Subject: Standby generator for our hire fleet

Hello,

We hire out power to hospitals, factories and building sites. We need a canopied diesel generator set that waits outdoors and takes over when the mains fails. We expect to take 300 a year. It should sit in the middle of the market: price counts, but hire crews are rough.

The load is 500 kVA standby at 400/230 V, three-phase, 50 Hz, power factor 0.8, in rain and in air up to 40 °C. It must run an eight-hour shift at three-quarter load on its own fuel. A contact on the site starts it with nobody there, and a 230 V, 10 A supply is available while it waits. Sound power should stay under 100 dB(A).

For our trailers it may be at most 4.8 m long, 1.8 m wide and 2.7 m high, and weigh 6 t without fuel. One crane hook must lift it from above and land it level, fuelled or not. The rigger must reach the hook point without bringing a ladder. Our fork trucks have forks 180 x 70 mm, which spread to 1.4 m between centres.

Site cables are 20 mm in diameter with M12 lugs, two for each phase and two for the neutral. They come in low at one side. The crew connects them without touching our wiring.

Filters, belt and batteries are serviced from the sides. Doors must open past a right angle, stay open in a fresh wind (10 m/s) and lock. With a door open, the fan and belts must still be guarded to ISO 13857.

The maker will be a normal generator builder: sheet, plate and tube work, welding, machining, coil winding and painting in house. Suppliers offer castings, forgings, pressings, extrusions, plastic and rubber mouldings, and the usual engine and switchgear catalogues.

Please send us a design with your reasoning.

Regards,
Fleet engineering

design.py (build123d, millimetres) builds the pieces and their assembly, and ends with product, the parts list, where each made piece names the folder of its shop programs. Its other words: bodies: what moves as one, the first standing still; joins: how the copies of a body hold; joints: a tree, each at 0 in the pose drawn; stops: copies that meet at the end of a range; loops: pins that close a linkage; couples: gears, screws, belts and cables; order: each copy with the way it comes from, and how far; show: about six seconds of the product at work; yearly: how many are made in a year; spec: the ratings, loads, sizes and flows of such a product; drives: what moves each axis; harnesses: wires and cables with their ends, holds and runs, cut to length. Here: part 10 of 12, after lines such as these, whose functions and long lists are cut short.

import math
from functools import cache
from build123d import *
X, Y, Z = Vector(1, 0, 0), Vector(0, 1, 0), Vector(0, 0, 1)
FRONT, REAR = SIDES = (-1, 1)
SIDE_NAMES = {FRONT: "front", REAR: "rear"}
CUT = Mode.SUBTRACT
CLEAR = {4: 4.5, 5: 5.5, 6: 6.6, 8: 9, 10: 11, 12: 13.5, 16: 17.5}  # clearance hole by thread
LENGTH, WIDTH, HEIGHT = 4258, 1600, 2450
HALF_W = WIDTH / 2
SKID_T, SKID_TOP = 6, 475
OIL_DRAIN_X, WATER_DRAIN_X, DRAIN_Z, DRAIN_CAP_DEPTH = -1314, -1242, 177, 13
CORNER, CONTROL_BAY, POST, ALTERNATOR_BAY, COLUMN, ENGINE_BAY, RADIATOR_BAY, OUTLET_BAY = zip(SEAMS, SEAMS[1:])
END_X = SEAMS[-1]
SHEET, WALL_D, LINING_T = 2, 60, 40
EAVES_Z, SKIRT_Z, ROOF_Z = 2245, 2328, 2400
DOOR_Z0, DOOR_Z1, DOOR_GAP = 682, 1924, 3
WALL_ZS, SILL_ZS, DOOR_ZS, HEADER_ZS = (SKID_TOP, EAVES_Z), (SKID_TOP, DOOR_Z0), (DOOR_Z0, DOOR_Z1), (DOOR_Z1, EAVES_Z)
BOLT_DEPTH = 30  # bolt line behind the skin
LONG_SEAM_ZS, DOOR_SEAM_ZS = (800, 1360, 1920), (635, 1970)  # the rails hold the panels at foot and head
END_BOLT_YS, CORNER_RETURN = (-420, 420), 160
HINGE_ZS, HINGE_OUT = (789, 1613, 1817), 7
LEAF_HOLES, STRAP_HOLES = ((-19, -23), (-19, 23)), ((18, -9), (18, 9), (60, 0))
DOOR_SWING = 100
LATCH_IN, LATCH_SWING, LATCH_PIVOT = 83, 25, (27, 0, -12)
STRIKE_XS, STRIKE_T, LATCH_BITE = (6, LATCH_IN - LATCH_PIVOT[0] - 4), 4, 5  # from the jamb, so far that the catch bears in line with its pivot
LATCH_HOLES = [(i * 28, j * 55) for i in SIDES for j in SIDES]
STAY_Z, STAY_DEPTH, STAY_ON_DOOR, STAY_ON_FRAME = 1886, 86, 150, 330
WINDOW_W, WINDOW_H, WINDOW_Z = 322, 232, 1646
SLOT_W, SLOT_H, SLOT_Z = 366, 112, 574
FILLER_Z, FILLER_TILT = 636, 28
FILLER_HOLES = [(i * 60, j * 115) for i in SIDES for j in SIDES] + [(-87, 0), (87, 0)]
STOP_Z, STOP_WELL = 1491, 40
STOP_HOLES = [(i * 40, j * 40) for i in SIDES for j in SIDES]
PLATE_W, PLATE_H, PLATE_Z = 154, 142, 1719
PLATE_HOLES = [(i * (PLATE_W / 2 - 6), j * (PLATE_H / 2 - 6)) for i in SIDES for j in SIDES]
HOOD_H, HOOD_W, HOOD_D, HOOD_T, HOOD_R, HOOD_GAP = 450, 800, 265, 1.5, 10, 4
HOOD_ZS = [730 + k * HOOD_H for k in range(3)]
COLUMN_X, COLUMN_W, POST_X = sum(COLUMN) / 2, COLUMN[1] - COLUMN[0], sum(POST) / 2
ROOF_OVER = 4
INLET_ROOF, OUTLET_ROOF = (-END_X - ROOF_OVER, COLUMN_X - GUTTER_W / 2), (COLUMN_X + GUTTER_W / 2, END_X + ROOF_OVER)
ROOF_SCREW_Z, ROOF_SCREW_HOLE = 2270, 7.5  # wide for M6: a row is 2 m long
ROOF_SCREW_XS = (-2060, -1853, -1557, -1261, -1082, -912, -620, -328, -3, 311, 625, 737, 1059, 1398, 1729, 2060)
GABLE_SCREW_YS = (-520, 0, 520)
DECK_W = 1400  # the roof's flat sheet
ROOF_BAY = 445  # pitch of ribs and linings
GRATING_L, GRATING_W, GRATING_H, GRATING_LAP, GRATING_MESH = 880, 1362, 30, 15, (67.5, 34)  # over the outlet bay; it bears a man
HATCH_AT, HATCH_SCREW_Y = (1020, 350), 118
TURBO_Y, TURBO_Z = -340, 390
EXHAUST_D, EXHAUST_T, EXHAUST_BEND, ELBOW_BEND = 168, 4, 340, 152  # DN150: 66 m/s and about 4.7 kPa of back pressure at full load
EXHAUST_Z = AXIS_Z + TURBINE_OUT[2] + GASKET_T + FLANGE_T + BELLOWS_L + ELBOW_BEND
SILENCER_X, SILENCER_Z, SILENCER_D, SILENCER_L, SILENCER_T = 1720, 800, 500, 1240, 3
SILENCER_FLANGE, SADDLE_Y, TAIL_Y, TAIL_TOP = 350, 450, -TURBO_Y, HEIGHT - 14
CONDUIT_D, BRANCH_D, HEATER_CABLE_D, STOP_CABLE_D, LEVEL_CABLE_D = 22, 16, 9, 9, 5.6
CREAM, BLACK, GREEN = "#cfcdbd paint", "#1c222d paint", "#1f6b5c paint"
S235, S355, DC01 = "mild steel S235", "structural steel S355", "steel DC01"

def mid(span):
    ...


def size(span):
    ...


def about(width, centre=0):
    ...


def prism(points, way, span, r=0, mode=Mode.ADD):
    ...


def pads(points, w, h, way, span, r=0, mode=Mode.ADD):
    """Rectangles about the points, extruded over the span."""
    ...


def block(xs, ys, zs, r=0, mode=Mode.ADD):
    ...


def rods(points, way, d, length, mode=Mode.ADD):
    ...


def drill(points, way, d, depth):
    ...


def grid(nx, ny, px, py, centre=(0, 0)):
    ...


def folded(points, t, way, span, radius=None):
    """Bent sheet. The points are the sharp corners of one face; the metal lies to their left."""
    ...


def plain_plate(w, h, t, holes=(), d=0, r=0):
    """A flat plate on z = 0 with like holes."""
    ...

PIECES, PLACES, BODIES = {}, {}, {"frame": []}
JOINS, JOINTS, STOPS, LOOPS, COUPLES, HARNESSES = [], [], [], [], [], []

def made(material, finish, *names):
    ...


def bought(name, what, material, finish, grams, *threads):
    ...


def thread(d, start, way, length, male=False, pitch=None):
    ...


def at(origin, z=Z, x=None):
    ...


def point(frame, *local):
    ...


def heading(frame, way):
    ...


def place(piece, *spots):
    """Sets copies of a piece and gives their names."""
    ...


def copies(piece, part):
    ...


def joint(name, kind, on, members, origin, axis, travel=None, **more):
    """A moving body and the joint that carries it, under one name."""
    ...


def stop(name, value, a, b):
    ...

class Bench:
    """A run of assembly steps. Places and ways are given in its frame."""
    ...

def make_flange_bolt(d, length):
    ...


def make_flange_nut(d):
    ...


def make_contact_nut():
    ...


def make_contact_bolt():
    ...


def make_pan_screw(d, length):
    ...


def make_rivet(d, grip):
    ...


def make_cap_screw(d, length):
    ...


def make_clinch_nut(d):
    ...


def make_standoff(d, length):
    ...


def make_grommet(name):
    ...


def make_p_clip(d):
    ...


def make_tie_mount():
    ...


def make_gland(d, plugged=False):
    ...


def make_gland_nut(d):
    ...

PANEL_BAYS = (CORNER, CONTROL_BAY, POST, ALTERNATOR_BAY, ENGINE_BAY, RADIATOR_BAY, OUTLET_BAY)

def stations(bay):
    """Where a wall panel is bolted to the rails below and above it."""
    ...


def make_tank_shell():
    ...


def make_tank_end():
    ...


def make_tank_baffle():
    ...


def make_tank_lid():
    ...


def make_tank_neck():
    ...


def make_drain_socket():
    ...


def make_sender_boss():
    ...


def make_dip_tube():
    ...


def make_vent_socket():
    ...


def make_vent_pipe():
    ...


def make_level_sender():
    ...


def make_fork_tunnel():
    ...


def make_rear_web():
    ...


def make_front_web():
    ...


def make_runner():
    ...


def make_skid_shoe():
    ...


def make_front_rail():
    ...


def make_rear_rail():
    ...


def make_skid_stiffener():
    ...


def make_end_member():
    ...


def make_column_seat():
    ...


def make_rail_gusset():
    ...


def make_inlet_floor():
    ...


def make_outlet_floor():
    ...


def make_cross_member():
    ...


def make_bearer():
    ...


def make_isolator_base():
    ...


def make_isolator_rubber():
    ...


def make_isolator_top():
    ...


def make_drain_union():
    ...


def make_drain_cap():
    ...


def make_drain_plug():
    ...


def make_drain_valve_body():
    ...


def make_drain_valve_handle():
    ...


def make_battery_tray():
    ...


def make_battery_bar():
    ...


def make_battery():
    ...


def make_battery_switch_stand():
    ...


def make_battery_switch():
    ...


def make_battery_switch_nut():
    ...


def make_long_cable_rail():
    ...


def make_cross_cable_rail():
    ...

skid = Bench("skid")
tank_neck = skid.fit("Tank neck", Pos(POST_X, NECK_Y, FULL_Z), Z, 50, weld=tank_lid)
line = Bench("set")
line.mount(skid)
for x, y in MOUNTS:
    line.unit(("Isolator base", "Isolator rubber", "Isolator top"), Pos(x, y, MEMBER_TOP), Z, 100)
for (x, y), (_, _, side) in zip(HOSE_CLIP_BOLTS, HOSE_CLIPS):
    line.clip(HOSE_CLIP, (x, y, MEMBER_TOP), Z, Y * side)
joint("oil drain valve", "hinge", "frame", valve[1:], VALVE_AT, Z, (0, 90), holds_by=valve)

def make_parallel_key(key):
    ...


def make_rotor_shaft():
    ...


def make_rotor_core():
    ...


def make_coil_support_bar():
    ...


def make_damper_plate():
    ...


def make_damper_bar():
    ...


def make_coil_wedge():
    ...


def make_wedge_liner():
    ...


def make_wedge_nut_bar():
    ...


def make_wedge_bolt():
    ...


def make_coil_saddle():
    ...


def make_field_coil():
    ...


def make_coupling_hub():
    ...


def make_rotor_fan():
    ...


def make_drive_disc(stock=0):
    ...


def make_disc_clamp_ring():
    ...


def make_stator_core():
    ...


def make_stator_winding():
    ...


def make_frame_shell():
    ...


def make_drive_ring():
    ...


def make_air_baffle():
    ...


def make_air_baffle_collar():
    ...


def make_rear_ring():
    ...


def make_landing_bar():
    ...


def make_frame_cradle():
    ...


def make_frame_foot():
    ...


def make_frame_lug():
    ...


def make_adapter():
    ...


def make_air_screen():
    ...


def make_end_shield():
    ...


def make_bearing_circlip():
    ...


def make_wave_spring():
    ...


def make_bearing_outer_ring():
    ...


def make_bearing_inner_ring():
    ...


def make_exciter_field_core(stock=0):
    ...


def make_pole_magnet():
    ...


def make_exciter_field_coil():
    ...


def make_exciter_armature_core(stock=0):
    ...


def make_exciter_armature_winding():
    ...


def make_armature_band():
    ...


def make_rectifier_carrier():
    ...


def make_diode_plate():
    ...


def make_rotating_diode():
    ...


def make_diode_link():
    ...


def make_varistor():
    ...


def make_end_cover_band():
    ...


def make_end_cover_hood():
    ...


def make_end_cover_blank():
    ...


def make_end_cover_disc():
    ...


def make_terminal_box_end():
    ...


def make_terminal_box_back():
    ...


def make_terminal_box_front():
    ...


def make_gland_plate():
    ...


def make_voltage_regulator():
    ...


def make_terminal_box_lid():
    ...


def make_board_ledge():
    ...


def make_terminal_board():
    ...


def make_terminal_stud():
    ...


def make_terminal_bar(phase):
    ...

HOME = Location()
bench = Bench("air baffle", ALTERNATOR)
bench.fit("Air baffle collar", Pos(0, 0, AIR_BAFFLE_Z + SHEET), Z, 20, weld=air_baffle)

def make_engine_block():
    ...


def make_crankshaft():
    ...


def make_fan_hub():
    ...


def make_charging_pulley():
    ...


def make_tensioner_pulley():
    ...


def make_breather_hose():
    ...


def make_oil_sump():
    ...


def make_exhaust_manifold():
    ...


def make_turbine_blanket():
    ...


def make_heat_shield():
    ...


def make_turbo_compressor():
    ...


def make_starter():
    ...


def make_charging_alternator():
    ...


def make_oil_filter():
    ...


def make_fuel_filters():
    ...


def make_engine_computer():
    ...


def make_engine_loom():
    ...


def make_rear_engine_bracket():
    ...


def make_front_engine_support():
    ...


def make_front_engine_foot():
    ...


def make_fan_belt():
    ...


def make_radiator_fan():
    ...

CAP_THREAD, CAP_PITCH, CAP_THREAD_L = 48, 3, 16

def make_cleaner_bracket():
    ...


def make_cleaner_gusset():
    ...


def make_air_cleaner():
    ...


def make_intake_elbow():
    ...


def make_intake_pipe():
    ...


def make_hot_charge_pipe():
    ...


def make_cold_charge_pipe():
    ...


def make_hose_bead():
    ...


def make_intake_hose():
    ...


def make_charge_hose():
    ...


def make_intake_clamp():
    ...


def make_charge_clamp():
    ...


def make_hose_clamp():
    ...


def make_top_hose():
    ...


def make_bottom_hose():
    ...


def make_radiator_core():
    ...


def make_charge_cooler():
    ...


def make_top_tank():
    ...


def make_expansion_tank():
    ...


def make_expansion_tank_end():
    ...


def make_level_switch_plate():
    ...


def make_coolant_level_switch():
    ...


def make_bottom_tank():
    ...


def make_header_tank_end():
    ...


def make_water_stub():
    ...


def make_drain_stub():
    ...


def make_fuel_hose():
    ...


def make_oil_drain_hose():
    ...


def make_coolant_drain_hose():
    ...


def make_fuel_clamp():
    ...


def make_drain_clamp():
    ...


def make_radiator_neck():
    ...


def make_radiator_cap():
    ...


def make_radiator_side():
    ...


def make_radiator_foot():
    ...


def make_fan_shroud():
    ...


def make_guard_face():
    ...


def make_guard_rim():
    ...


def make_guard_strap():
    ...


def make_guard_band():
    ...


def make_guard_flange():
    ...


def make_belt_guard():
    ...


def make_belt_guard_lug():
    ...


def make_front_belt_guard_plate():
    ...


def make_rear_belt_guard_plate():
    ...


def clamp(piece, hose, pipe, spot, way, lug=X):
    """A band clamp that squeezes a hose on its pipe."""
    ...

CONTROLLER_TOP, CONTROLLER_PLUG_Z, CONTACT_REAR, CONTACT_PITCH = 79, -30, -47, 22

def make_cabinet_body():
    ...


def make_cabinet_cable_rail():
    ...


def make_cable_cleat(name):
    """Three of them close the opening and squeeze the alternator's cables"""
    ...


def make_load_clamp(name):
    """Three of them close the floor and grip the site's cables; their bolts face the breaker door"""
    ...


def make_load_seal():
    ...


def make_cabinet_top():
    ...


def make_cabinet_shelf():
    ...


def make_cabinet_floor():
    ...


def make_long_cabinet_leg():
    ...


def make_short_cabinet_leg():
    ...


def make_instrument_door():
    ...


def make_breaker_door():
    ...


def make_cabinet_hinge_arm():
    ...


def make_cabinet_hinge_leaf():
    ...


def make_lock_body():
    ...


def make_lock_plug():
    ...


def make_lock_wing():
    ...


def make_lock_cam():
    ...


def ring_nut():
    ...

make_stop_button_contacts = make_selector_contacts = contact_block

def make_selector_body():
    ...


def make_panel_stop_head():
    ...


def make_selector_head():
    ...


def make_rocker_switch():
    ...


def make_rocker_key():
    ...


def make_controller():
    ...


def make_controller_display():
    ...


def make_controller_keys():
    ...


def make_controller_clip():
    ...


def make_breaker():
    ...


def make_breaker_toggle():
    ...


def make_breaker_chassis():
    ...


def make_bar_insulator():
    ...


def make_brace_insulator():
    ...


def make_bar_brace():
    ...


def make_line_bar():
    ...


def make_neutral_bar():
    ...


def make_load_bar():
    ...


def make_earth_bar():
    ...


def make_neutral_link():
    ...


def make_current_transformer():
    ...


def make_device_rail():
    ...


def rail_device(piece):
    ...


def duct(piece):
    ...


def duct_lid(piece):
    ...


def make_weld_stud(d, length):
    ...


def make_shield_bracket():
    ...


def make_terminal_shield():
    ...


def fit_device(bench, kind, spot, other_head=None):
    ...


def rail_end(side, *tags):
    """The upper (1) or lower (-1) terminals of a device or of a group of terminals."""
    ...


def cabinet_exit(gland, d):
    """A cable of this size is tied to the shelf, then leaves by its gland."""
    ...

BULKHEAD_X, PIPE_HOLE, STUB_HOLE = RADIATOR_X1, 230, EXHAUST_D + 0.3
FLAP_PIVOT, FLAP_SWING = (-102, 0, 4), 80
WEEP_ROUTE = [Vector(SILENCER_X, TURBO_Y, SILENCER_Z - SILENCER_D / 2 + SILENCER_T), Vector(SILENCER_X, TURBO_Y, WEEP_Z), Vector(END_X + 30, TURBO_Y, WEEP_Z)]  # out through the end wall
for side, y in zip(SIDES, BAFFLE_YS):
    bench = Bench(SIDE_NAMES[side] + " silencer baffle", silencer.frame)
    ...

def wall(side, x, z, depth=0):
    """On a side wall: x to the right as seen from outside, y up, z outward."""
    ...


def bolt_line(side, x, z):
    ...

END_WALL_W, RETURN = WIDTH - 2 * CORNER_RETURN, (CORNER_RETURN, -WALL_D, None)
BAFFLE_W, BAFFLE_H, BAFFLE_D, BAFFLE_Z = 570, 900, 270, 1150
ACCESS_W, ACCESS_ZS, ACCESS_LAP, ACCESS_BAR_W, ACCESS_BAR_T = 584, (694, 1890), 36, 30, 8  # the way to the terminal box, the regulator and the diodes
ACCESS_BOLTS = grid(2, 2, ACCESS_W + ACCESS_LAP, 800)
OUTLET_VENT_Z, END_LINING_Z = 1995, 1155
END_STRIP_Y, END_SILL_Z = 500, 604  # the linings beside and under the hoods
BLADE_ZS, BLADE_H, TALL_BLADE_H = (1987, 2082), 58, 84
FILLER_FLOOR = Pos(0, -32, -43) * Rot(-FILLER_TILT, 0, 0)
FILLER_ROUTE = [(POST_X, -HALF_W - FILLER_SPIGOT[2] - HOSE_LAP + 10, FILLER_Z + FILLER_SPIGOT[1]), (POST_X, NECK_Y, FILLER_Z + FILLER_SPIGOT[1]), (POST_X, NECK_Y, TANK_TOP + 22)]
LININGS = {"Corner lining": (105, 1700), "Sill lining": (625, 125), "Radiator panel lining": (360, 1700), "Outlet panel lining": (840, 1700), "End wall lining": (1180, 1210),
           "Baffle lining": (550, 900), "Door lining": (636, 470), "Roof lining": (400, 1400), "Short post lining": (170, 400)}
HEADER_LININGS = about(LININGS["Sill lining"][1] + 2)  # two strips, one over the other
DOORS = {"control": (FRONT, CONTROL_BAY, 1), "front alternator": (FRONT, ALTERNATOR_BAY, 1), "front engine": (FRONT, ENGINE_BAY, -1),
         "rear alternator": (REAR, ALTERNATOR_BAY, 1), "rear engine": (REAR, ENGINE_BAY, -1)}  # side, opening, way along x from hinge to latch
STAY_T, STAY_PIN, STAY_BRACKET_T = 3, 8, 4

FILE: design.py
def lined(piece, frame, lining=None, *spots):
    """A bench with a panel and its bonded lining."""
    bench = Bench(f"{piece.lower()} {len(PLACES.get(piece, [])) + 1}", frame)
    bench.fit(piece, HOME)
    if lining:
        line_with(bench, lining, *spots)
    return bench


def line_with(bench, lining, *spots):
    return bench.fit(lining, [Pos(x, y, -SHEET - LINING_T) for x, y in spots or [(0, 0)]], -Z, 200, glue=bench.held[:1])


def inboard(side, clear=40):
    """The way out of a wall tray, for a bolt or nut."""
    return [Y * -side * clear]


def erect(bench, side, bay):
    line.mount(bench, Y * side, 250)
    line.bolts(8, 16, [bolt_line(side, x, SKID_TOP + SHEET) for x in stations(bay)], Z, via=inboard(side) + [X * 30])


def seam(side, x, levels, way, grip=2 * SHEET):
    line.bolts(8, 16, [bolt_line(side, x + way * (grip - SHEET), z) for z in levels], X * way, 0 if x in COLUMN else grip, inboard(side, 45), inboard(side))


def full_panel(side, kind, bay, *lining):
    return lined(f"{SIDE_NAMES[side].capitalize()} {kind}", wall(side, mid(bay), mid(WALL_ZS)), *lining)


FILLER = "recessed fuel filler with locking cap, 60 mm spigot"
bought("Filler dish", FILLER, "PA6", "#2a3142 plastic", 420, thread(CAP_THREAD, point(FILLER_FLOOR, 0, 0, 2), heading(FILLER_FLOOR, Z), 16, True, CAP_PITCH))
bought("Fuel cap", FILLER, "aluminium", "#1596b8 paint", 120, thread(CAP_THREAD, (0, 0, 4), Z, 14, False, CAP_PITCH))
bought("Filler hose", "moulded fuel filler hose 60 mm, 90 degrees", "rubber NBR", "black rubber", 420)
bought("Stop dish", "recessed housing for a stop button, with yellow legend ring", "PA6", "black plastic", 70)
bought("Stop legend", "recessed housing for a stop button, with yellow legend ring", "PVC", "yellow plastic", 2)
filler_hose = line.fit("Filler hose", Pos(FILLER_ROUTE[0]), Z, 60)
for end, piece in zip(SIDES, ("Inlet end wall", "Outlet end wall")):
    bench = lined(piece, at((end * END_X, 0, mid(WALL_ZS)), X * end, Y * end))
    if end > 0:
        line_with(bench, "End wall lining", (0, END_LINING_Z - mid(WALL_ZS)))
    else:
        floors = [z - mid(WALL_ZS) for z in HOOD_ZS]
        low, *upper = (Pos(0, y, 0) for y in floors)
        hoods = bench.fit("Low inlet hood", low, -Z, 20, weld=bench.held[:1]) + bench.fit("Inlet hood", upper, -Z, 20, weld=bench.held[:1])
        bench.fit("Hood cheek", [at((x, floors[0], 0), X, Y) for x in about(HOOD_W + HOOD_T)], -Z, 320, weld=hoods)
        for spot, lined_hood in zip(upper, hoods[1:]):
            bench.fit("Hood lining", spot, -Z, 220, glue=[lined_hood])
        line_with(bench, "Corner lining", *[(side * END_STRIP_Y, 0) for side in SIDES])
        line_with(bench, "Sill lining", *[(0, END_SILL_Z + y - mid(WALL_ZS)) for y in about(LININGS["Sill lining"][1] + 1)])
    line.mount(bench, X * end, 400)
    line.bolts(8, 16, [(end * (END_X - BOLT_DEPTH), y, SKID_TOP + SHEET) for y in END_BOLT_YS], Z, via=[X * -end * WALL_D])
line.fit("Drain cap", at(WEEP_ROUTE[-1] - X * DRAIN_CAP_DEPTH, X), X, 30)
for side in SIDES:
    erect(full_panel(side, "corner post", CORNER, "Corner lining"), side, CORNER)
    erect(full_panel(side, "radiator panel", RADIATOR_BAY, "Radiator panel lining"), side, RADIATOR_BAY)
    erect(lined("Outlet panel", wall(side, mid(OUTLET_BAY), mid(WALL_ZS)) * Rot(0, 0, 90 + 90 * side), "Outlet panel lining", (-20, 0)), side, OUTLET_BAY)
    seam(side, OUTLET_BAY[0], LONG_SEAM_ZS, -1, 3 * SHEET)
    for end in SIDES:
        inward = [X * -end * 50]
        line.bolts(8, 16, [(end * (END_X - BOLT_DEPTH), side * (END_WALL_W / 2 - SHEET), z) for z in LONG_SEAM_ZS], Y * -side, 2 * SHEET, inward, inward)
erect(full_panel(REAR, "post", POST, "Corner lining"), REAR, POST)
bench = full_panel(FRONT, "post", POST)
bench.fit("Latch strike", at((-size(POST) / 2, mid(DOOR_ZS) - mid(WALL_ZS), -WALL_D), Z, -X), -Z, 30, weld=bench.held[:1])
line_with(bench, "Short post lining", (0, -260), (0, 650))
plate_y, stop_y = PLATE_Z - mid(WALL_ZS), STOP_Z - mid(WALL_ZS)
bench.fit("Rating plate", Pos(0, plate_y, 0), Z, 20)
bench.rivets(4, 2 * SHEET, [(x, plate_y + y, SHEET) for x, y in PLATE_HOLES], Z)
bench.put(place("Stop dish", bench.frame * Pos(0, stop_y, 0)) + place("Stop legend", bench.frame * Pos(0, stop_y, 0.5 - STOP_WELL)), Z, 60)
bench.rivets(5, 3 + SHEET, [(x, stop_y + y, 3) for x, y in STOP_HOLES], Z)
stop_button = fit_device(bench, "Stop button", Pos(0, stop_y, 1 - STOP_WELL))
joint("stop button", "slide", "frame", stop_button[1:], (POST_X, -HALF_W, STOP_Z), Y, (0, 5), holds_by=list(stop_button))
erect(bench, FRONT, POST)
line.harness("Stop cable", {"rail": rail_end(-1, "stop"), "button": bench.end("Stop button contacts-2", "ferrule", (0, stop_y, 1 - STOP_WELL + CONTACT_REAR), -Z, Y, pitch=CONTACT_PITCH)},
             [line.run("rail", "shelf", "gland", "button")], holds=cabinet_exit("stop", STOP_CABLE_D),
             cables=[{"kind": "2x1.5 rubber cable H07RN-F", "d": STOP_CABLE_D, "from": "rail", "to": "button", "cores": [["STOP1", "1", "1", "brown", 2], ["STOP2", "2", "2", "blue", 2]]}])
bench = full_panel(REAR, "inlet panel", CONTROL_BAY)
access = Pos(0, mid(ACCESS_ZS) - mid(WALL_ZS), 0)
bench.fit("Access frame bar", [access * Pos(x, 0, -SHEET - ACCESS_BAR_T) for x in about(ACCESS_W + ACCESS_LAP)], -Z, 80, weld=bench.held[:1])
line_with(bench, "Sill lining", *[(0, 700 + y) for y in HEADER_LININGS])
erect(bench, REAR, CONTROL_BAY)
for x, way in zip(CONTROL_BAY, (1, -1)):
    seam(REAR, x, LONG_SEAM_ZS, way)
bench = lined("Access cover", bench.frame * access)
baffle = bench.fit("Inlet baffle", Pos(0, BAFFLE_Z - mid(ACCESS_ZS), 0), -Z, 80, weld=bench.held[:1])
bench.fit("Baffle lining", Pos(0, BAFFLE_Z - mid(ACCESS_ZS), -BAFFLE_D), Y, 950, glue=baffle)
line.mount(bench, Y, BAFFLE_D + 30)
line.bolts(8, 16, [point(bench.frame, x, y, SHEET) for x, y in ACCESS_BOLTS], Y)

for name, (side, bay, way) in DOORS.items():
    kind = name.split()[-1].capitalize()
    bench = lined(f"{kind} sill", wall(side, mid(bay), mid(SILL_ZS)), None if kind == "Control" else "Sill lining")
    if kind == "Control":
        bench.fit("Cable flap", Pos(0, SLOT_Z - mid(SILL_ZS), -SHEET), -Z, 80, glue=bench.held[:1])
    erect(bench, side, bay)
    bench = lined(f"{kind} header", wall(side, mid(bay), mid(HEADER_ZS)))
    bench.fit("Frame stay bracket", Pos(side * way * (size(bay) / 2 - STAY_ON_FRAME), STAY_Z - mid(HEADER_ZS), -WALL_D), -Z, 30, weld=bench.held[:1])
    if kind == "Control":
        line_with(bench, "Sill lining", *[(0, y) for y in HEADER_LININGS])
    else:
        for piece, z in zip((f"{kind} blade", "Tall engine blade" if kind == "Engine" else f"{kind} blade"), BLADE_ZS):
            bench.fit(piece, Pos(0, z - mid(HEADER_ZS), 0), -Z, 80, weld=bench.held[:1])
    line.mount(bench, Z, 400)
    for x, inward in zip(bay, (1, -1)):
        seam(side, x, DOOR_SEAM_ZS, inward)

line.frame = wall(FRONT, POST_X, FILLER_Z)
filler = line.put(place("Filler dish", line.frame) + place("Fuel cap", line.frame * FILLER_FLOOR), Z, 150)
line.rivets(5, 3 + SHEET, [(x, y, 3) for x, y in FILLER_HOLES], Z)
joint("fuel cap", "screw", "frame", filler[1:], point(line.frame * FILLER_FLOOR, 0, 0, 0), heading(line.frame * FILLER_FLOOR, Z), (0, 1680), pitch=CAP_PITCH, comes_out=True)
line.frame = HOME
clamp("Hose clamp", filler_hose, filler[0], Vector(FILLER_ROUTE[0]) + Y * 16, -Y)
clamp("Hose clamp", filler_hose, tank_neck[0], Vector(FILLER_ROUTE[2]) + Z * 20, Z)

HINGE, LATCH = "stainless strap hinge 107 x 74, pin 6", "stainless paddle latch 128 x 124, sprung, with key lock"
bought("Hinge leaf", HINGE, "stainless steel 304", "chrome", 85)
bought("Hinge strap", HINGE, "stainless steel 304", "chrome", 80)
bought("Latch dish", LATCH, "stainless steel 304", "chrome", 310)
bought("Latch key cap", LATCH, "PA6", "black plastic", 8)
bought("Latch paddle", LATCH, "stainless steel 304", "chrome", 210)
bought("Stay screw", "shoulder screw 8 x 3.4, M6", "stainless steel 304", "stainless steel", 8, thread(6, (0, 0, 0), -Z, 8, True))
for name, (side, bay, way) in DOORS.items():
    kind, hand, hinge_x = name.split()[-1].capitalize(), -side * way, bay[way < 0]
    bought(f"{kind} door seal", f"EPDM sponge door seal, hollow bulb 16 x 18, wall 2, 50 N a metre at 14 high, joined to a frame {size(bay) - 14} x {size(DOOR_ZS) - 14}", "rubber EPDM", "black rubber", 420)
    seal = line.fit(f"{kind} door seal", wall(side, mid(bay), mid(DOOR_ZS), WALL_D - SHEET), Y * side, 100,
                    glue=[f"{kind} {part}-{1 + (side == REAR)}" for part in ("sill", "header")])
    bench = lined(f"{name.capitalize()} door", wall(side, mid(bay), mid(DOOR_ZS)))
    leaf, edge, turn = bench.held[:1], -hand * size(bay) / 2, Rot(0, 0, 90 - 90 * hand)
    bench.fit("Door stiffener", Pos(edge + hand * 275, 0, -SHEET), -Z, 60, weld=leaf)
    bench.fit("Door stay bracket", Pos(edge + hand * STAY_ON_DOOR, STAY_Z - mid(DOOR_ZS), -SHEET), -Z, 60, weld=leaf)
    line_with(bench, "Door lining", *[(0, -310), (0, 310)][: 1 if kind == "Control" else 2])
    if kind == "Control":
        line_with(bench, "Sill lining", (0, 137))
        gasket = bench.fit("Window gasket", Pos(0, WINDOW_Z - mid(DOOR_ZS), -SHEET - 2), -Z, 60, glue=leaf)
        bench.fit("Window pane", Pos(0, WINDOW_Z - mid(DOOR_ZS), -SHEET - 6), -Z, 60, glue=gasket)
    fixed = []
    for z in HINGE_ZS:
        fixed += bench.unit(("Hinge leaf", "Hinge strap"), Pos(edge, z - mid(DOOR_ZS), 0) * turn, Z, 30)[:1]
    bench.rivets(5, 5, [(edge + hand * u, z + v - mid(DOOR_ZS), 3) for z in HINGE_ZS for u, v in STRAP_HOLES], Z)
    line.mount(bench, Y * side, 200)
    line.frame = bench.frame
    line.rivets(5, 5, [(edge + hand * u, z + v - mid(DOOR_ZS), 3) for z in HINGE_ZS for u, v in LEAF_HOLES], Z)
    line.frame = bench.frame * Pos(-edge - hand * LATCH_IN, 0, 0) * turn
    *dish, paddle = line.unit(("Latch dish", "Latch key cap", "Latch paddle"), HOME, -X, LATCH_BITE + 0.3, via=[Z * 100])  # let in, then slid behind the strike
    dish += line.rivets(4, 4, [(x, y, 2) for x, y in LATCH_HOLES], Z)
    joint(f"{name} door", "hinge", "frame", [n for n in bench.held if n not in fixed] + dish, (hinge_x, side * (HALF_W + HINGE_OUT), DOOR_Z0), Z * (side * way),
          (0, DOOR_SWING), after={f"{name} latch": LATCH_SWING})
    joint(f"{name} latch", "hinge", f"{name} door", [paddle], point(line.frame, LATCH_PIVOT), heading(line.frame, Y), (0, LATCH_SWING))
    line.frame = HOME
    pins = [(hinge_x + way * u, side * (HALF_W - STAY_DEPTH), STAY_Z) for u in (STAY_ON_DOOR, STAY_ON_FRAME)]
    stay = line.fit("Door stay", at(Vector(pins[0]) - Z * (STAY_T + 0.2), Z, X * way), -Z, 20, inboard(side))
    door_pin, frame_pin = line.fit("Stay screw", [at(p, -Z) for p in pins], -Z, 15, inboard(side))
    BODIES[f"{name} door"].append(door_pin)
    joint(f"{name} stay", "hinge", f"{name} door", stay, pins[0], Z)
    LOOPS.append({"between": [f"{name} stay", "frame"], "type": "slot", "at": list(pins[1]), "axis": [0, 0, 1], "along": [way, 0, 0]})
    stop(f"{name} door", 0, leaf[0], seal[0])
    stop(f"{name} door", DOOR_SWING, stay[0], frame_pin)


# ================================================================ Roof
made(DC01, CREAM, "Inlet roof", "Outlet roof", "Roof end", "Roof gable", "Roof rib", "Roof bulkhead", "Hatch cover", "Inlet eave", "Outlet eave")
made(S235, CREAM, "Inlet cant rail", "Outlet cant rail", "End cant rail")
made("rubber EPDM", "black rubber", "Hatch gasket")
CANT_T, ROOF_H, ROOF_CHAMFER = 5, ROOF_Z - EAVES_Z, ROOF_Z - SKIRT_Z
RIB_W = 40
EAVE_R = 8  # inside the two bends of the chamfer
ROOF_HALF = [(HALF_W, 0), (HALF_W, ROOF_H - SHEET - ROOF_CHAMFER), (HALF_W - ROOF_CHAMFER, ROOF_H - SHEET)]  # underside
ROOF_LINE = [(-y, z) for y, z in ROOF_HALF] + ROOF_HALF[::-1]
TOP_BOLT_XS = [x for bay in PANEL_BAYS for x in stations(bay)]


def along_roof(xs, span):
    return [x - mid(span) for x in xs if span[0] < x < span[1]]


def cant_rail(span):
    with BuildPart() as rail:  # tapped for the walls of either side
        folded([(0, 50), (0, 0), (WALL_D, 0)], CANT_T, X, about(size(span) - 2 * ROOF_OVER))
        drill([(side * x, BOLT_DEPTH, 0) for x in along_roof(TOP_BOLT_XS, span) for side in SIDES], Z, 8, CANT_T)  # tapped M8
        drill([(x, 0, ROOF_SCREW_Z - EAVES_Z) for x in along_roof(ROOF_SCREW_XS, span)], Y, 6, CANT_T)  # tapped M6
    return rail.part


def make_inlet_cant_rail():
    return cant_rail(INLET_ROOF)


def make_outlet_cant_rail():
    return cant_rail(OUTLET_ROOF)


def eave(span):
    """Skirt and chamfer of a roof section, for either side; it is butt-welded to the deck and ground flush."""
    with BuildPart() as part:
        folded([(-y, z) for y, z in ROOF_HALF + [(DECK_W / 2, ROOF_H - SHEET)]], SHEET, X, about(size(span)), EAVE_R)
        drill([(x, -HALF_W, ROOF_SCREW_Z - EAVES_Z) for x in along_roof(ROOF_SCREW_XS, span)], -Y, ROOF_SCREW_HOLE, SHEET)
    return part.part


def make_inlet_eave():
    return eave(INLET_ROOF)


def make_outlet_eave():
    return eave(OUTLET_ROOF)


def make_inlet_roof():
    return plain_plate(size(INLET_ROOF), DECK_W, SHEET)


def make_outlet_roof():
    x0, skin = mid(OUTLET_ROOF), (0, SHEET)
    with BuildPart() as deck:  # discharge opening and radiator hatch
        add(plain_plate(size(OUTLET_ROOF), DECK_W, SHEET))
        pads([(HATCH_AT[0] - x0, HATCH_AT[1])], 140, 200, Z, skin, 15, CUT)
        drill([(HATCH_AT[0] - x0, HATCH_AT[1] + side * HATCH_SCREW_Y) for side in SIDES], Z, 8.7, SHEET)  # for clinch nuts
        pads([(mid(OUTLET_BAY) - x0, 0)], GRATING_L - 2 * RIB_W, GRATING_W - 2 * GRATING_LAP, Z, skin, 15, CUT)
    return deck.part


def make_roof_grating():
    (px, py), zs, pipe = GRATING_MESH, (0, GRATING_H), (SILENCER_X - mid(OUTLET_BAY), TAIL_Y, 0)
    with BuildPart() as grating:  # the bearing bars run from rib to rib
        block(about(GRATING_L), about(GRATING_W), zs)
        for columns, length, high in ((1, GRATING_L - 4, GRATING_H - 10), (int(GRATING_L / px), px - 2, GRATING_H + 1)):
            with GridLocations(px, py, columns, int(GRATING_W / py)):
                Box(length, py - 2, 2 * high, mode=CUT)
        rods([pipe], Z, EXHAUST_D + 28, GRATING_H)  # a banded cut-out
        drill([pipe], Z, EXHAUST_D + 20, GRATING_H)
    return grating.part


def roof_plate(foot=0):
    """Closes the end of a roof section, from this height up."""
    with BuildSketch(Plane.YZ) as outline:
        Polygon(*[(y, max(z, foot)) for y, z in ROOF_LINE], align=None)
        fillet(outline.vertices().sort_by(Axis.Y)[2:], EAVE_R)
        fillet(outline.vertices().sort_by(Axis.Y)[:2], 2)
    extrude(outline.sketch, SHEET, dir=X)


def make_roof_end():
    with BuildPart() as end:
        roof_plate(4)
        folded([(0, 10), (0, 0), (WALL_D + ROOF_OVER, 0)], SHEET, Y, about(WIDTH - 2 * WALL_D - 10))
    return end.part


def make_roof_gable():
    with BuildPart() as gable:
        roof_plate()
        drill([(0, y, ROOF_SCREW_Z - EAVES_Z) for y in GABLE_SCREW_YS], X, CLEAR[6], SHEET)
    return gable.part


def make_end_cant_rail():
    with BuildPart() as rail:
        folded([(-SHEET, 50), (-SHEET, 0), (WALL_D, 0)], CANT_T, Y, about(END_WALL_W - 10))
        drill([(BOLT_DEPTH, y) for y in END_BOLT_YS], Z, 8, CANT_T)  # tapped M8
        drill([(-SHEET, y, ROOF_SCREW_Z - EAVES_Z) for y in GABLE_SCREW_YS], X, 6, CANT_T)  # tapped M6
    return rail.part


def make_roof_rib():
    with BuildPart() as rib:
        folded([(RIB_W / 2, 0), (-RIB_W / 2, 0), (-RIB_W / 2, -RIB_W), (0, -RIB_W)], SHEET, Y, about(1430))
    return rib.part


def make_roof_bulkhead():
    half = [(HALF_W - WALL_D - 4, EXHAUST_Z - 20), (HALF_W - WALL_D - 4, EAVES_Z + 55), (HALF_W - 1, EAVES_Z + 55), (HALF_W - 1, SKIRT_Z - 3), (HALF_W - ROOF_CHAMFER - EAVE_R / 2, ROOF_Z - SHEET)]
    with BuildPart() as plate:
        prism(half + [(-y, z) for y, z in half[::-1]], Z, (0, SHEET))
        drill([(TURBO_Y, EXHAUST_Z)], Z, PIPE_HOLE, SHEET)
        block(about(PIPE_HOLE, TURBO_Y), (EXHAUST_Z - 20, EXHAUST_Z), (0, SHEET), mode=CUT)
    return plate.part


def make_hatch_cover():
    return plain_plate(180, 270, 3, [(0, side * HATCH_SCREW_Y) for side in SIDES], CLEAR[6], 20)


def make_hatch_gasket():
    with BuildPart() as gasket:
        add(plain_plate(180, 270, 2, [(0, side * HATCH_SCREW_Y) for side in SIDES], CLEAR[6], 20))
        block(about(140), about(200), (0, 2), 15, CUT)
    return gasket.part


for side in SIDES:
    for piece, span in (("Inlet cant rail", INLET_ROOF), ("Outlet cant rail", OUTLET_ROOF)):
        line.fit(piece, at((mid(span), side * HALF_W, EAVES_Z), Z, X * -side), Z, 60)
    line.bolts(8, 16, [bolt_line(side, x, EAVES_Z - SHEET) for x in TOP_BOLT_XS], -Z, via=inboard(side))
for end in SIDES:
    line.fit("End cant rail", at((end * END_X, 0, EAVES_Z), Z, X * -end), Z, 60)
    line.bolts(8, 16, [(end * (END_X - BOLT_DEPTH), y, EAVES_Z - SHEET) for y in END_BOLT_YS], -Z, via=[X * -end * WALL_D])
bought("Roof grating", f"press-locked grating {GRATING_L} x {GRATING_W}, bearing bars 30 x 2 at 34, banded, with a cut-out", S235, CREAM, 21000)
HATCH_SCREWS = [(HATCH_AT[0], HATCH_AT[1] + side * HATCH_SCREW_Y) for side in SIDES]
for piece, span, bays, ribs in (("Inlet roof", INLET_ROOF, [x for x, _ in grid(4, 1, ROOF_BAY, 0, (mid(INLET_ROOF), 0))], 3), ("Outlet roof", OUTLET_ROOF, [200, 200 + ROOF_BAY], 2)):
    bench = Bench(piece.lower())
    skin = bench.fit(piece, Pos(mid(span), 0, ROOF_Z - SHEET))
    for side in SIDES:
        bench.fit(f"{piece.split()[0]} eave", at((mid(span), 0, EAVES_Z), Z, X * -side), Y * side, 50, weld=skin)
    for x, way in zip(span, (1, -1)):
        bench.fit("Roof gable" if abs(x) > END_X else "Roof end", at((x, 0, EAVES_Z), Z, X * way), -Z, 200, weld=skin)
    bench.fit("Roof rib", [Pos(x + ROOF_BAY / 2, 0, ROOF_Z - SHEET) for x in bays[:ribs]], -Z, 200, weld=skin)
    if piece == "Outlet roof":
        grille = Bench("roof grating", Pos(mid(OUTLET_BAY), 0, ROOF_Z - SHEET))
        grating = grille.fit("Roof grating", Pos(0, 0, SHEET - RIB_W))
        for end in SIDES:  # it lies on the lips of two ribs
            grille.fit("Roof rib", at((end * (GRATING_L - RIB_W + 10) / 2, 0, 0), Z, X * -end), X * end, 50, weld=grating + skin)
        bench.mount(grille, -Z, 200)
        bench.fit("Roof bulkhead", at((BULKHEAD_X + SHEET, 0, 0), X, Y), -Z, 200, weld=skin)
        bench.standard("Clinch nut M6", "CLINCH M6", [(x, y, ROOF_Z - SHEET) for x, y in HATCH_SCREWS], -Z, 10, "zinc steel", press=skin)
    bench.fit("Roof lining", [Pos(x, 0, ROOF_Z - SHEET - LINING_T) for x in bays], -Z, 100, glue=skin)
    line.mount(bench, Z, 400)
for side in SIDES:
    line.screws(6, 16, [(mid(span) - side * x, side * (HALF_W + SHEET), ROOF_SCREW_Z) for span in (INLET_ROOF, OUTLET_ROOF) for x in along_roof(ROOF_SCREW_XS, span)], Y * side)
    line.screws(6, 16, [(side * (END_X + ROOF_OVER), y, ROOF_SCREW_Z) for y in GABLE_SCREW_YS], X * side)
line.fit("Hatch gasket", Pos(*HATCH_AT, ROOF_Z), Z, 20, glue=skin)
line.fit("Hatch cover", Pos(*HATCH_AT, ROOF_Z + 2), Z, 20)
line.screws(6, 16, [(x, y, ROOF_Z + 5) for x, y in HATCH_SCREWS], Z)
rain_cap = line.unit(("Rain cap collar", "Rain flap"), Pos(SILENCER_X, TAIL_Y, TAIL_TOP), Z, 50)
JOINS.append([rain_cap[0], "Tail pipe-1", "clamp"])
joint("rain flap", "hinge", "frame", rain_cap[1:], Vector(SILENCER_X, TAIL_Y, TAIL_TOP) + Vector(FLAP_PIVOT), -Y, (0, FLAP_SWING), holds_by="load")
stop("rain flap", 0, rain_cap[1], "Tail pipe-1")

if __name__ == "__main__":
    assembly = Compound(children=[
        *copies("Tank shell", make_tank_shell()),  # Tank shell
        *copies("Tank baffle", make_tank_baffle()),  # Tank baffle
        *copies("Tank end", make_tank_end()),  # Tank end
        *copies("Tank lid", make_tank_lid()),  # Tank lid
        *copies("Drain socket", make_drain_socket()),  # Drain socket
        *copies("Tank neck", make_tank_neck()),  # Tank neck
        *copies("Sender boss", make_sender_boss()),  # Sender boss
        *copies("Dip tube", make_dip_tube()),  # Dip tube
        *copies("Vent socket", make_vent_socket()),  # Vent socket
        *copies("Vent pipe", make_vent_pipe()),  # Vent pipe
        *copies("Battery tray", make_battery_tray()),  # Battery tray
        *copies("Fork tunnel", make_fork_tunnel()),  # Fork tunnel
        *copies("Front web", make_front_web()),  # Front web
        *copies("Rear web", make_rear_web()),  # Rear web
        *copies("Drain union", make_drain_union()),  # Drain union
        *copies("Inlet floor", make_inlet_floor()),  # Inlet floor
        *copies("Outlet floor", make_outlet_floor()),  # Outlet floor
        *copies("Front rail", make_front_rail()),  # Front rail
        *copies("Column seat", make_column_seat()),  # Column seat
        *copies("Rail gusset", make_rail_gusset()),  # Rail gusset
        *copies("Cross member", make_cross_member()),  # Cross member
        *copies("Bearer", make_bearer()),  # Bearer
        *copies("Rear rail", make_rear_rail()),  # Rear rail
        *copies("Flange bolt M12x30", make_flange_bolt(12, 30)),  # Flange bolt M12x30
        *copies("Flange nut M12", make_flange_nut(12)),  # Flange nut M12
        *copies("End member", make_end_member()),  # End member
        *copies("Runner", make_runner()),  # Runner
        *copies("Skid shoe", make_skid_shoe()),  # Skid shoe
        *copies("Skid stiffener", make_skid_stiffener()),  # Skid stiffener
        *copies("Long cable rail", make_long_cable_rail()),  # Long cable rail
        *copies("Cross cable rail", make_cross_cable_rail()),  # Cross cable rail
        *copies("Battery switch stand", make_battery_switch_stand()),  # Battery switch stand
        *copies("Weld stud M12x30", make_weld_stud(12, 30)),  # Weld stud M12x30
        *copies("Isolator base", make_isolator_base()),  # Isolator base
        *copies("Isolator rubber", make_isolator_rubber()),  # Isolator rubber
        *copies("Isolator top", make_isolator_top()),  # Isolator top
        *copies("Flange bolt M10x20", make_flange_bolt(10, 20)),  # Flange bolt M10x20
        *copies("P-clip 28", make_p_clip(28)),  # P-clip 28
        *copies("Flange bolt M6x12", make_flange_bolt(6, 12)),  # Flange bolt M6x12
        *copies("Floor grommet", make_grommet("Floor grommet")),  # Floor grommet
        *copies("Level sender", make_level_sender()),  # Level sender
        *copies("Drain plug", make_drain_plug()),  # Drain plug
        *copies("Drain cap", make_drain_cap()),  # Drain cap
        *copies("Drain valve body", make_drain_valve_body()),  # Drain valve body
        *copies("Drain valve handle", make_drain_valve_handle()),  # Drain valve handle
        *copies("Frame shell", make_frame_shell()),  # Frame shell
        *copies("Landing bar", make_landing_bar()),  # Landing bar
        *copies("Drive ring", make_drive_ring()),  # Drive ring
        *copies("Rear ring", make_rear_ring()),  # Rear ring
        *copies("Frame cradle", make_frame_cradle()),  # Frame cradle
        *copies("Frame foot", make_frame_foot()),  # Frame foot
        *copies("Frame lug", make_frame_lug()),  # Frame lug
        *copies("Terminal box end", make_terminal_box_end()),  # Terminal box end
        *copies("Board ledge", make_board_ledge()),  # Board ledge
        *copies("Terminal box front", make_terminal_box_front()),  # Terminal box front
        *copies("Terminal box back", make_terminal_box_back()),  # Terminal box back
        *copies("Standoff M4x16", make_standoff(4, 16)),  # Standoff M4x16
        *copies("Stator core", make_stator_core()),  # Stator core
        *copies("Stator winding", make_stator_winding()),  # Stator winding
        *copies("Terminal board", make_terminal_board()),  # Terminal board
        *copies("Terminal stud", make_terminal_stud()),  # Terminal stud
        *copies("Flange bolt M8x30", make_flange_bolt(8, 30)),  # Flange bolt M8x30
        *copies("Terminal bar U", make_terminal_bar("U")),  # Terminal bar U
        *copies("Terminal bar V", make_terminal_bar("V")),  # Terminal bar V
        *copies("Terminal bar W", make_terminal_bar("W")),  # Terminal bar W
        *copies("Terminal bar N", make_terminal_bar("N")),  # Terminal bar N
        *copies("Rotor shaft", make_rotor_shaft()),  # Rotor shaft
        *copies("Core key", make_parallel_key("Core key")),  # Core key
        *copies("Rotor core", make_rotor_core()),  # Rotor core
        *copies("Damper plate", make_damper_plate()),  # Damper plate
        *copies("Damper bar", make_damper_bar()),  # Damper bar
        *copies("Coil support bar", make_coil_support_bar()),  # Coil support bar
        *copies("Field coil", make_field_coil()),  # Field coil
        *copies("Coil wedge", make_coil_wedge()),  # Coil wedge
        *copies("Wedge liner", make_wedge_liner()),  # Wedge liner
        *copies("Wedge nut bar", make_wedge_nut_bar()),  # Wedge nut bar
        *copies("Wedge bolt", make_wedge_bolt()),  # Wedge bolt
        *copies("Coil saddle", make_coil_saddle()),  # Coil saddle
        *copies("Pole magnet", make_pole_magnet()),  # Pole magnet
        *copies("Air baffle", make_air_baffle()),  # Air baffle
        *copies("Air baffle collar", make_air_baffle_collar()),  # Air baffle collar
        *copies("Hub key", make_parallel_key("Hub key")),  # Hub key
        *copies("Coupling hub", make_coupling_hub()),  # Coupling hub
        *copies("Rotor fan", make_rotor_fan()),  # Rotor fan
        *copies("Flange bolt M10x30", make_flange_bolt(10, 30)),  # Flange bolt M10x30
        *copies("Drive disc", make_drive_disc()),  # Drive disc
        *copies("Disc clamp ring", make_disc_clamp_ring()),  # Disc clamp ring
        *copies("Flange bolt M16x40", make_flange_bolt(16, 40)),  # Flange bolt M16x40
        *copies("Bearing inner ring", make_bearing_inner_ring()),  # Bearing inner ring
        *copies("Bearing outer ring", make_bearing_outer_ring()),  # Bearing outer ring
        *copies("Bearing circlip", make_bearing_circlip()),  # Bearing circlip
        *copies("Wave spring", make_wave_spring()),  # Wave spring
        *copies("End shield", make_end_shield()),  # End shield
        *copies("Flange bolt M12x40", make_flange_bolt(12, 40)),  # Flange bolt M12x40
        *copies("Adapter", make_adapter()),  # Adapter
        *copies("Exciter key", make_parallel_key("Exciter key")),  # Exciter key
        *copies("Exciter armature core", make_exciter_armature_core()),  # Exciter armature core
        *copies("Exciter armature winding", make_exciter_armature_winding()),  # Exciter armature winding
        *copies("Armature band", make_armature_band()),  # Armature band
        *copies("Exciter field core", make_exciter_field_core()),  # Exciter field core
        *copies("Exciter field coil", make_exciter_field_coil()),  # Exciter field coil
        *copies("Cap screw M6x60", make_cap_screw(6, 60)),  # Cap screw M6x60
        *copies("Rectifier carrier", make_rectifier_carrier()),  # Rectifier carrier
        *copies("Diode plate", make_diode_plate()),  # Diode plate
        *copies("Varistor", make_varistor()),  # Varistor
        *copies("Pan screw M5x16", make_pan_screw(5, 16)),  # Pan screw M5x16
        *copies("Reverse diode", make_rotating_diode()),  # Reverse diode
        *copies("Forward diode", make_rotating_diode()),  # Forward diode
        *copies("Diode link", make_diode_link()),  # Diode link
        *copies("Tie mount", make_tie_mount()),  # Tie mount
        *copies("Voltage regulator", make_voltage_regulator()),  # Voltage regulator
        *copies("Pan screw M4x8", make_pan_screw(4, 8)),  # Pan screw M4x8
        *copies("End cover band", make_end_cover_band()),  # End cover band
        *copies("End cover hood", make_end_cover_hood()),  # End cover hood
        *copies("End cover disc", make_end_cover_disc()),  # End cover disc

        *copies("End cover blank", make_end_cover_blank()),  # End cover blank
        *copies("Gland plate", make_gland_plate()),  # Gland plate
        *copies("Cable grommet", make_grommet("Cable grommet")),  # Cable grommet
        *copies("Engine block", make_engine_block()),  # Engine block
        *copies("Crankshaft", make_crankshaft()),  # Crankshaft
        *copies("Fan hub", make_fan_hub()),  # Fan hub
        *copies("Oil sump", make_oil_sump()),  # Oil sump
        *copies("Exhaust manifold", make_exhaust_manifold()),  # Exhaust manifold
        *copies("Turbo compressor", make_turbo_compressor()),  # Turbo compressor
        *copies("Starter", make_starter()),  # Starter
        *copies("Charging alternator", make_charging_alternator()),  # Charging alternator
        *copies("Oil filter", make_oil_filter()),  # Oil filter
        *copies("Fuel filters", make_fuel_filters()),  # Fuel filters
        *copies("Engine computer", make_engine_computer()),  # Engine computer
        *copies("Charging pulley", make_charging_pulley()),  # Charging pulley
        *copies("Tensioner pulley", make_tensioner_pulley()),  # Tensioner pulley
        *copies("Engine loom", make_engine_loom()),  # Engine loom
        *copies("Breather hose", make_breather_hose()),  # Breather hose
        *copies("Turbine blanket", make_turbine_blanket()),  # Turbine blanket
        *copies("Heat shield", make_heat_shield()),  # Heat shield
        *copies("Flange bolt M8x16", make_flange_bolt(8, 16)),  # Flange bolt M8x16
        *copies("Rear engine bracket", make_rear_engine_bracket()),  # Rear engine bracket
        *copies("Front engine support", make_front_engine_support()),  # Front engine support
        *copies("Front engine foot", make_front_engine_foot()),  # Front engine foot
        *copies("Air screen", make_air_screen()),  # Air screen
        *copies("Fan belt", make_fan_belt()),  # Fan belt
        *copies("Radiator fan", make_radiator_fan()),  # Radiator fan
        *copies("Flange bolt M10x25", make_flange_bolt(10, 25)),  # Flange bolt M10x25
        *copies("Intake hose", make_intake_hose()),  # Intake hose
        *copies("Intake pipe", make_intake_pipe()),  # Intake pipe
        *copies("Intake clamp", make_intake_clamp()),  # Intake clamp
        *copies("Intake elbow", make_intake_elbow()),  # Intake elbow
        *copies("Cleaner bracket", make_cleaner_bracket()),  # Cleaner bracket
        *copies("Cleaner gusset", make_cleaner_gusset()),  # Cleaner gusset
        *copies("Air cleaner", make_air_cleaner()),  # Air cleaner
        *copies("Charge hose", make_charge_hose()),  # Charge hose
        *copies("Hot charge pipe", make_hot_charge_pipe()),  # Hot charge pipe
        *copies("Hose bead", make_hose_bead()),  # Hose bead
        *copies("Charge clamp", make_charge_clamp()),  # Charge clamp
        *copies("Cold charge pipe", make_cold_charge_pipe()),  # Cold charge pipe
        *copies("Top hose", make_top_hose()),  # Top hose
        *copies("Radiator core", make_radiator_core()),  # Radiator core
        *copies("Bottom tank", make_bottom_tank()),  # Bottom tank
        *copies("Header tank end", make_header_tank_end()),  # Header tank end
        *copies("Water stub", make_water_stub()),  # Water stub
        *copies("Top tank", make_top_tank()),  # Top tank
        *copies("Expansion tank", make_expansion_tank()),  # Expansion tank
        *copies("Expansion tank end", make_expansion_tank_end()),  # Expansion tank end
        *copies("Level switch plate", make_level_switch_plate()),  # Level switch plate
        *copies("Coolant level switch", make_coolant_level_switch()),  # Coolant level switch
        *copies("Drain stub", make_drain_stub()),  # Drain stub
        *copies("Radiator neck", make_radiator_neck()),  # Radiator neck
        *copies("Radiator cap", make_radiator_cap()),  # Radiator cap
        *copies("Radiator foot", make_radiator_foot()),  # Radiator foot
        *copies("Charge cooler", make_charge_cooler()),  # Charge cooler
        *copies("Radiator side", make_radiator_side()),  # Radiator side
        *copies("Fan shroud", make_fan_shroud()),  # Fan shroud
        *copies("Clinch nut M6", make_clinch_nut(6)),  # Clinch nut M6
        *copies("Guard face", make_guard_face()),  # Guard face
        *copies("Guard band", make_guard_band()),  # Guard band
        *copies("Guard flange", make_guard_flange()),  # Guard flange
        *copies("Guard rim", make_guard_rim()),  # Guard rim
        *copies("Guard strap", make_guard_strap()),  # Guard strap
        *copies("Belt guard lug", make_belt_guard_lug()),  # Belt guard lug
        *copies("Belt guard", make_belt_guard()),  # Belt guard
        *copies("Front belt guard plate", make_front_belt_guard_plate()),  # Front belt guard plate
        *copies("Rear belt guard plate", make_rear_belt_guard_plate()),  # Rear belt guard plate
        *copies("Bottom hose", make_bottom_hose()),  # Bottom hose
        *copies("Hose clamp", make_hose_clamp()),  # Hose clamp
        *copies("Fuel hose", make_fuel_hose()),  # Fuel hose
        *copies("Fuel clamp", make_fuel_clamp()),  # Fuel clamp
        *copies("Oil drain hose", make_oil_drain_hose()),  # Oil drain hose
        *copies("Drain clamp", make_drain_clamp()),  # Drain clamp
        *copies("Coolant drain hose", make_coolant_drain_hose()),  # Coolant drain hose
        *copies("Cabinet body", make_cabinet_body()),  # Cabinet body
        *copies("Cabinet shelf", make_cabinet_shelf()),  # Cabinet shelf
        *copies("Cabinet top", make_cabinet_top()),  # Cabinet top
        *copies("Cabinet floor", make_cabinet_floor()),  # Cabinet floor
        *copies("Instrument door", make_instrument_door()),  # Instrument door
        *copies("Cabinet hinge arm", make_cabinet_hinge_arm()),  # Cabinet hinge arm
        *copies("Cabinet hinge leaf", make_cabinet_hinge_leaf()),  # Cabinet hinge leaf
        *copies("Breaker door", make_breaker_door()),  # Breaker door
        *copies("Cabinet cable rail", make_cabinet_cable_rail()),  # Cabinet cable rail
        *copies("Device rail", make_device_rail()),  # Device rail
        *copies("End stop", rail_device("End stop")),  # End stop
        *copies("Through terminal", rail_device("Through terminal")),  # Through terminal
        *copies("Earth terminal", rail_device("Earth terminal")),  # Earth terminal
        *copies("Sensing breaker", rail_device("Sensing breaker")),  # Sensing breaker
        *copies("Control breaker", rail_device("Control breaker")),  # Control breaker
        *copies("Engine breaker", rail_device("Engine breaker")),  # Engine breaker
        *copies("Site breaker", rail_device("Site breaker")),  # Site breaker
        *copies("Test block", rail_device("Test block")),  # Test block
        *copies("Relay", rail_device("Relay")),  # Relay
        *copies("Return block", rail_device("Return block")),  # Return block
        *copies("Earth block", rail_device("Earth block")),  # Earth block
        *copies("Battery charger", rail_device("Battery charger")),  # Battery charger
        *copies("Rivet 5x3", make_rivet(5, 3)),  # Rivet 5x3
        *copies("Pan screw M5x12", make_pan_screw(5, 12)),  # Pan screw M5x12
        *copies("Middle duct", duct("Middle duct")),  # Middle duct
        *copies("Rivet 4x4", make_rivet(4, 4)),  # Rivet 4x4
        *copies("Top duct", duct("Top duct")),  # Top duct
        *copies("Side duct", duct("Side duct")),  # Side duct
        *copies("Gland M32", make_gland(32)),  # Gland M32
        *copies("Gland nut M32", make_gland_nut(32)),  # Gland nut M32
        *copies("Gland M16", make_gland(16)),  # Gland M16
        *copies("Gland nut M16", make_gland_nut(16)),  # Gland nut M16
        *copies("Plugged gland M32", make_gland(32, True)),  # Plugged gland M32
        *copies("Rear load clamp", make_load_clamp("Rear load clamp")),  # Rear load clamp
        *copies("Middle load clamp", make_load_clamp("Middle load clamp")),  # Middle load clamp
        *copies("Front load clamp", make_load_clamp("Front load clamp")),  # Front load clamp
        *copies("Load seal", make_load_seal()),  # Load seal
        *copies("Earth bar", make_earth_bar()),  # Earth bar
        *copies("Flange bolt M8x20", make_flange_bolt(8, 20)),  # Flange bolt M8x20
        *copies("Flange nut M8", make_flange_nut(8)),  # Flange nut M8
        *copies("Long cabinet leg", make_long_cabinet_leg()),  # Long cabinet leg
        *copies("Short cabinet leg", make_short_cabinet_leg()),  # Short cabinet leg
        *copies("Flange nut M10", make_flange_nut(10)),  # Flange nut M10
        *copies("Breaker chassis", make_breaker_chassis()),  # Breaker chassis
        *copies("Bar insulator", make_bar_insulator()),  # Bar insulator
        *copies("Brace insulator", make_brace_insulator()),  # Brace insulator
        *copies("Bar brace", make_bar_brace()),  # Bar brace
        *copies("Contact bolt M12", make_contact_bolt()),  # Contact bolt M12
        *copies("Contact nut M12", make_contact_nut()),  # Contact nut M12
        *copies("Breaker", make_breaker()),  # Breaker
        *copies("Breaker toggle", make_breaker_toggle()),  # Breaker toggle
        *copies("Pan screw M6x25", make_pan_screw(6, 25)),  # Pan screw M6x25
        *copies("Load bar", make_load_bar()),  # Load bar
        *copies("Neutral bar", make_neutral_bar()),  # Neutral bar
        *copies("Line bar", make_line_bar()),  # Line bar
        *copies("Current transformer", make_current_transformer()),  # Current transformer
        *copies("Pan screw M5x40", make_pan_screw(5, 40)),  # Pan screw M5x40
        *copies("Neutral link", make_neutral_link()),  # Neutral link
        *copies("Shield bracket", make_shield_bracket()),  # Shield bracket
        *copies("Lower cable cleat", make_cable_cleat("Lower cable cleat")),  # Lower cable cleat
        *copies("Cleat spacer", make_cable_cleat("Cleat spacer")),  # Cleat spacer
        *copies("Upper cable cleat", make_cable_cleat("Upper cable cleat")),  # Upper cable cleat
        *copies("Flange bolt M8x90", make_flange_bolt(8, 90)),  # Flange bolt M8x90
        *copies("Terminal shield", make_terminal_shield()),  # Terminal shield
        *copies("Weld stud M6x12", make_weld_stud(6, 12)),  # Weld stud M6x12
        *copies("Controller", make_controller()),  # Controller
        *copies("Controller display", make_controller_display()),  # Controller display
        *copies("Controller keys", make_controller_keys()),  # Controller keys
        *copies("Controller clip", make_controller_clip()),  # Controller clip
        *copies("Rocker switch", make_rocker_switch()),  # Rocker switch
        *copies("Rocker key", make_rocker_key()),  # Rocker key
        *copies("Panel stop head", make_panel_stop_head()),  # Panel stop head
        *copies("Selector body", make_selector_body()),  # Selector body
        *copies("Selector head", make_selector_head()),  # Selector head
        *copies("Selector contacts", make_selector_contacts()),  # Selector contacts
        *copies("Flange nut M6", make_flange_nut(6)),  # Flange nut M6
        *copies("Duct lid", duct_lid("Top duct")),  # Duct lid
        *copies("Lock body", make_lock_body()),  # Lock body
        *copies("Lock plug", make_lock_plug()),  # Lock plug
        *copies("Lock wing", make_lock_wing()),  # Lock wing
        *copies("Lock nut", ring_nut()),  # Lock nut
        *copies("Lock cam", make_lock_cam()),  # Lock cam
        *copies("Terminal box lid", make_terminal_box_lid()),  # Terminal box lid
        *copies("Battery", make_battery()),  # Battery
        *copies("Battery bar", make_battery_bar()),  # Battery bar
        *copies("Battery switch", make_battery_switch()),  # Battery switch
        *copies("Battery switch nut", make_battery_switch_nut()),  # Battery switch nut
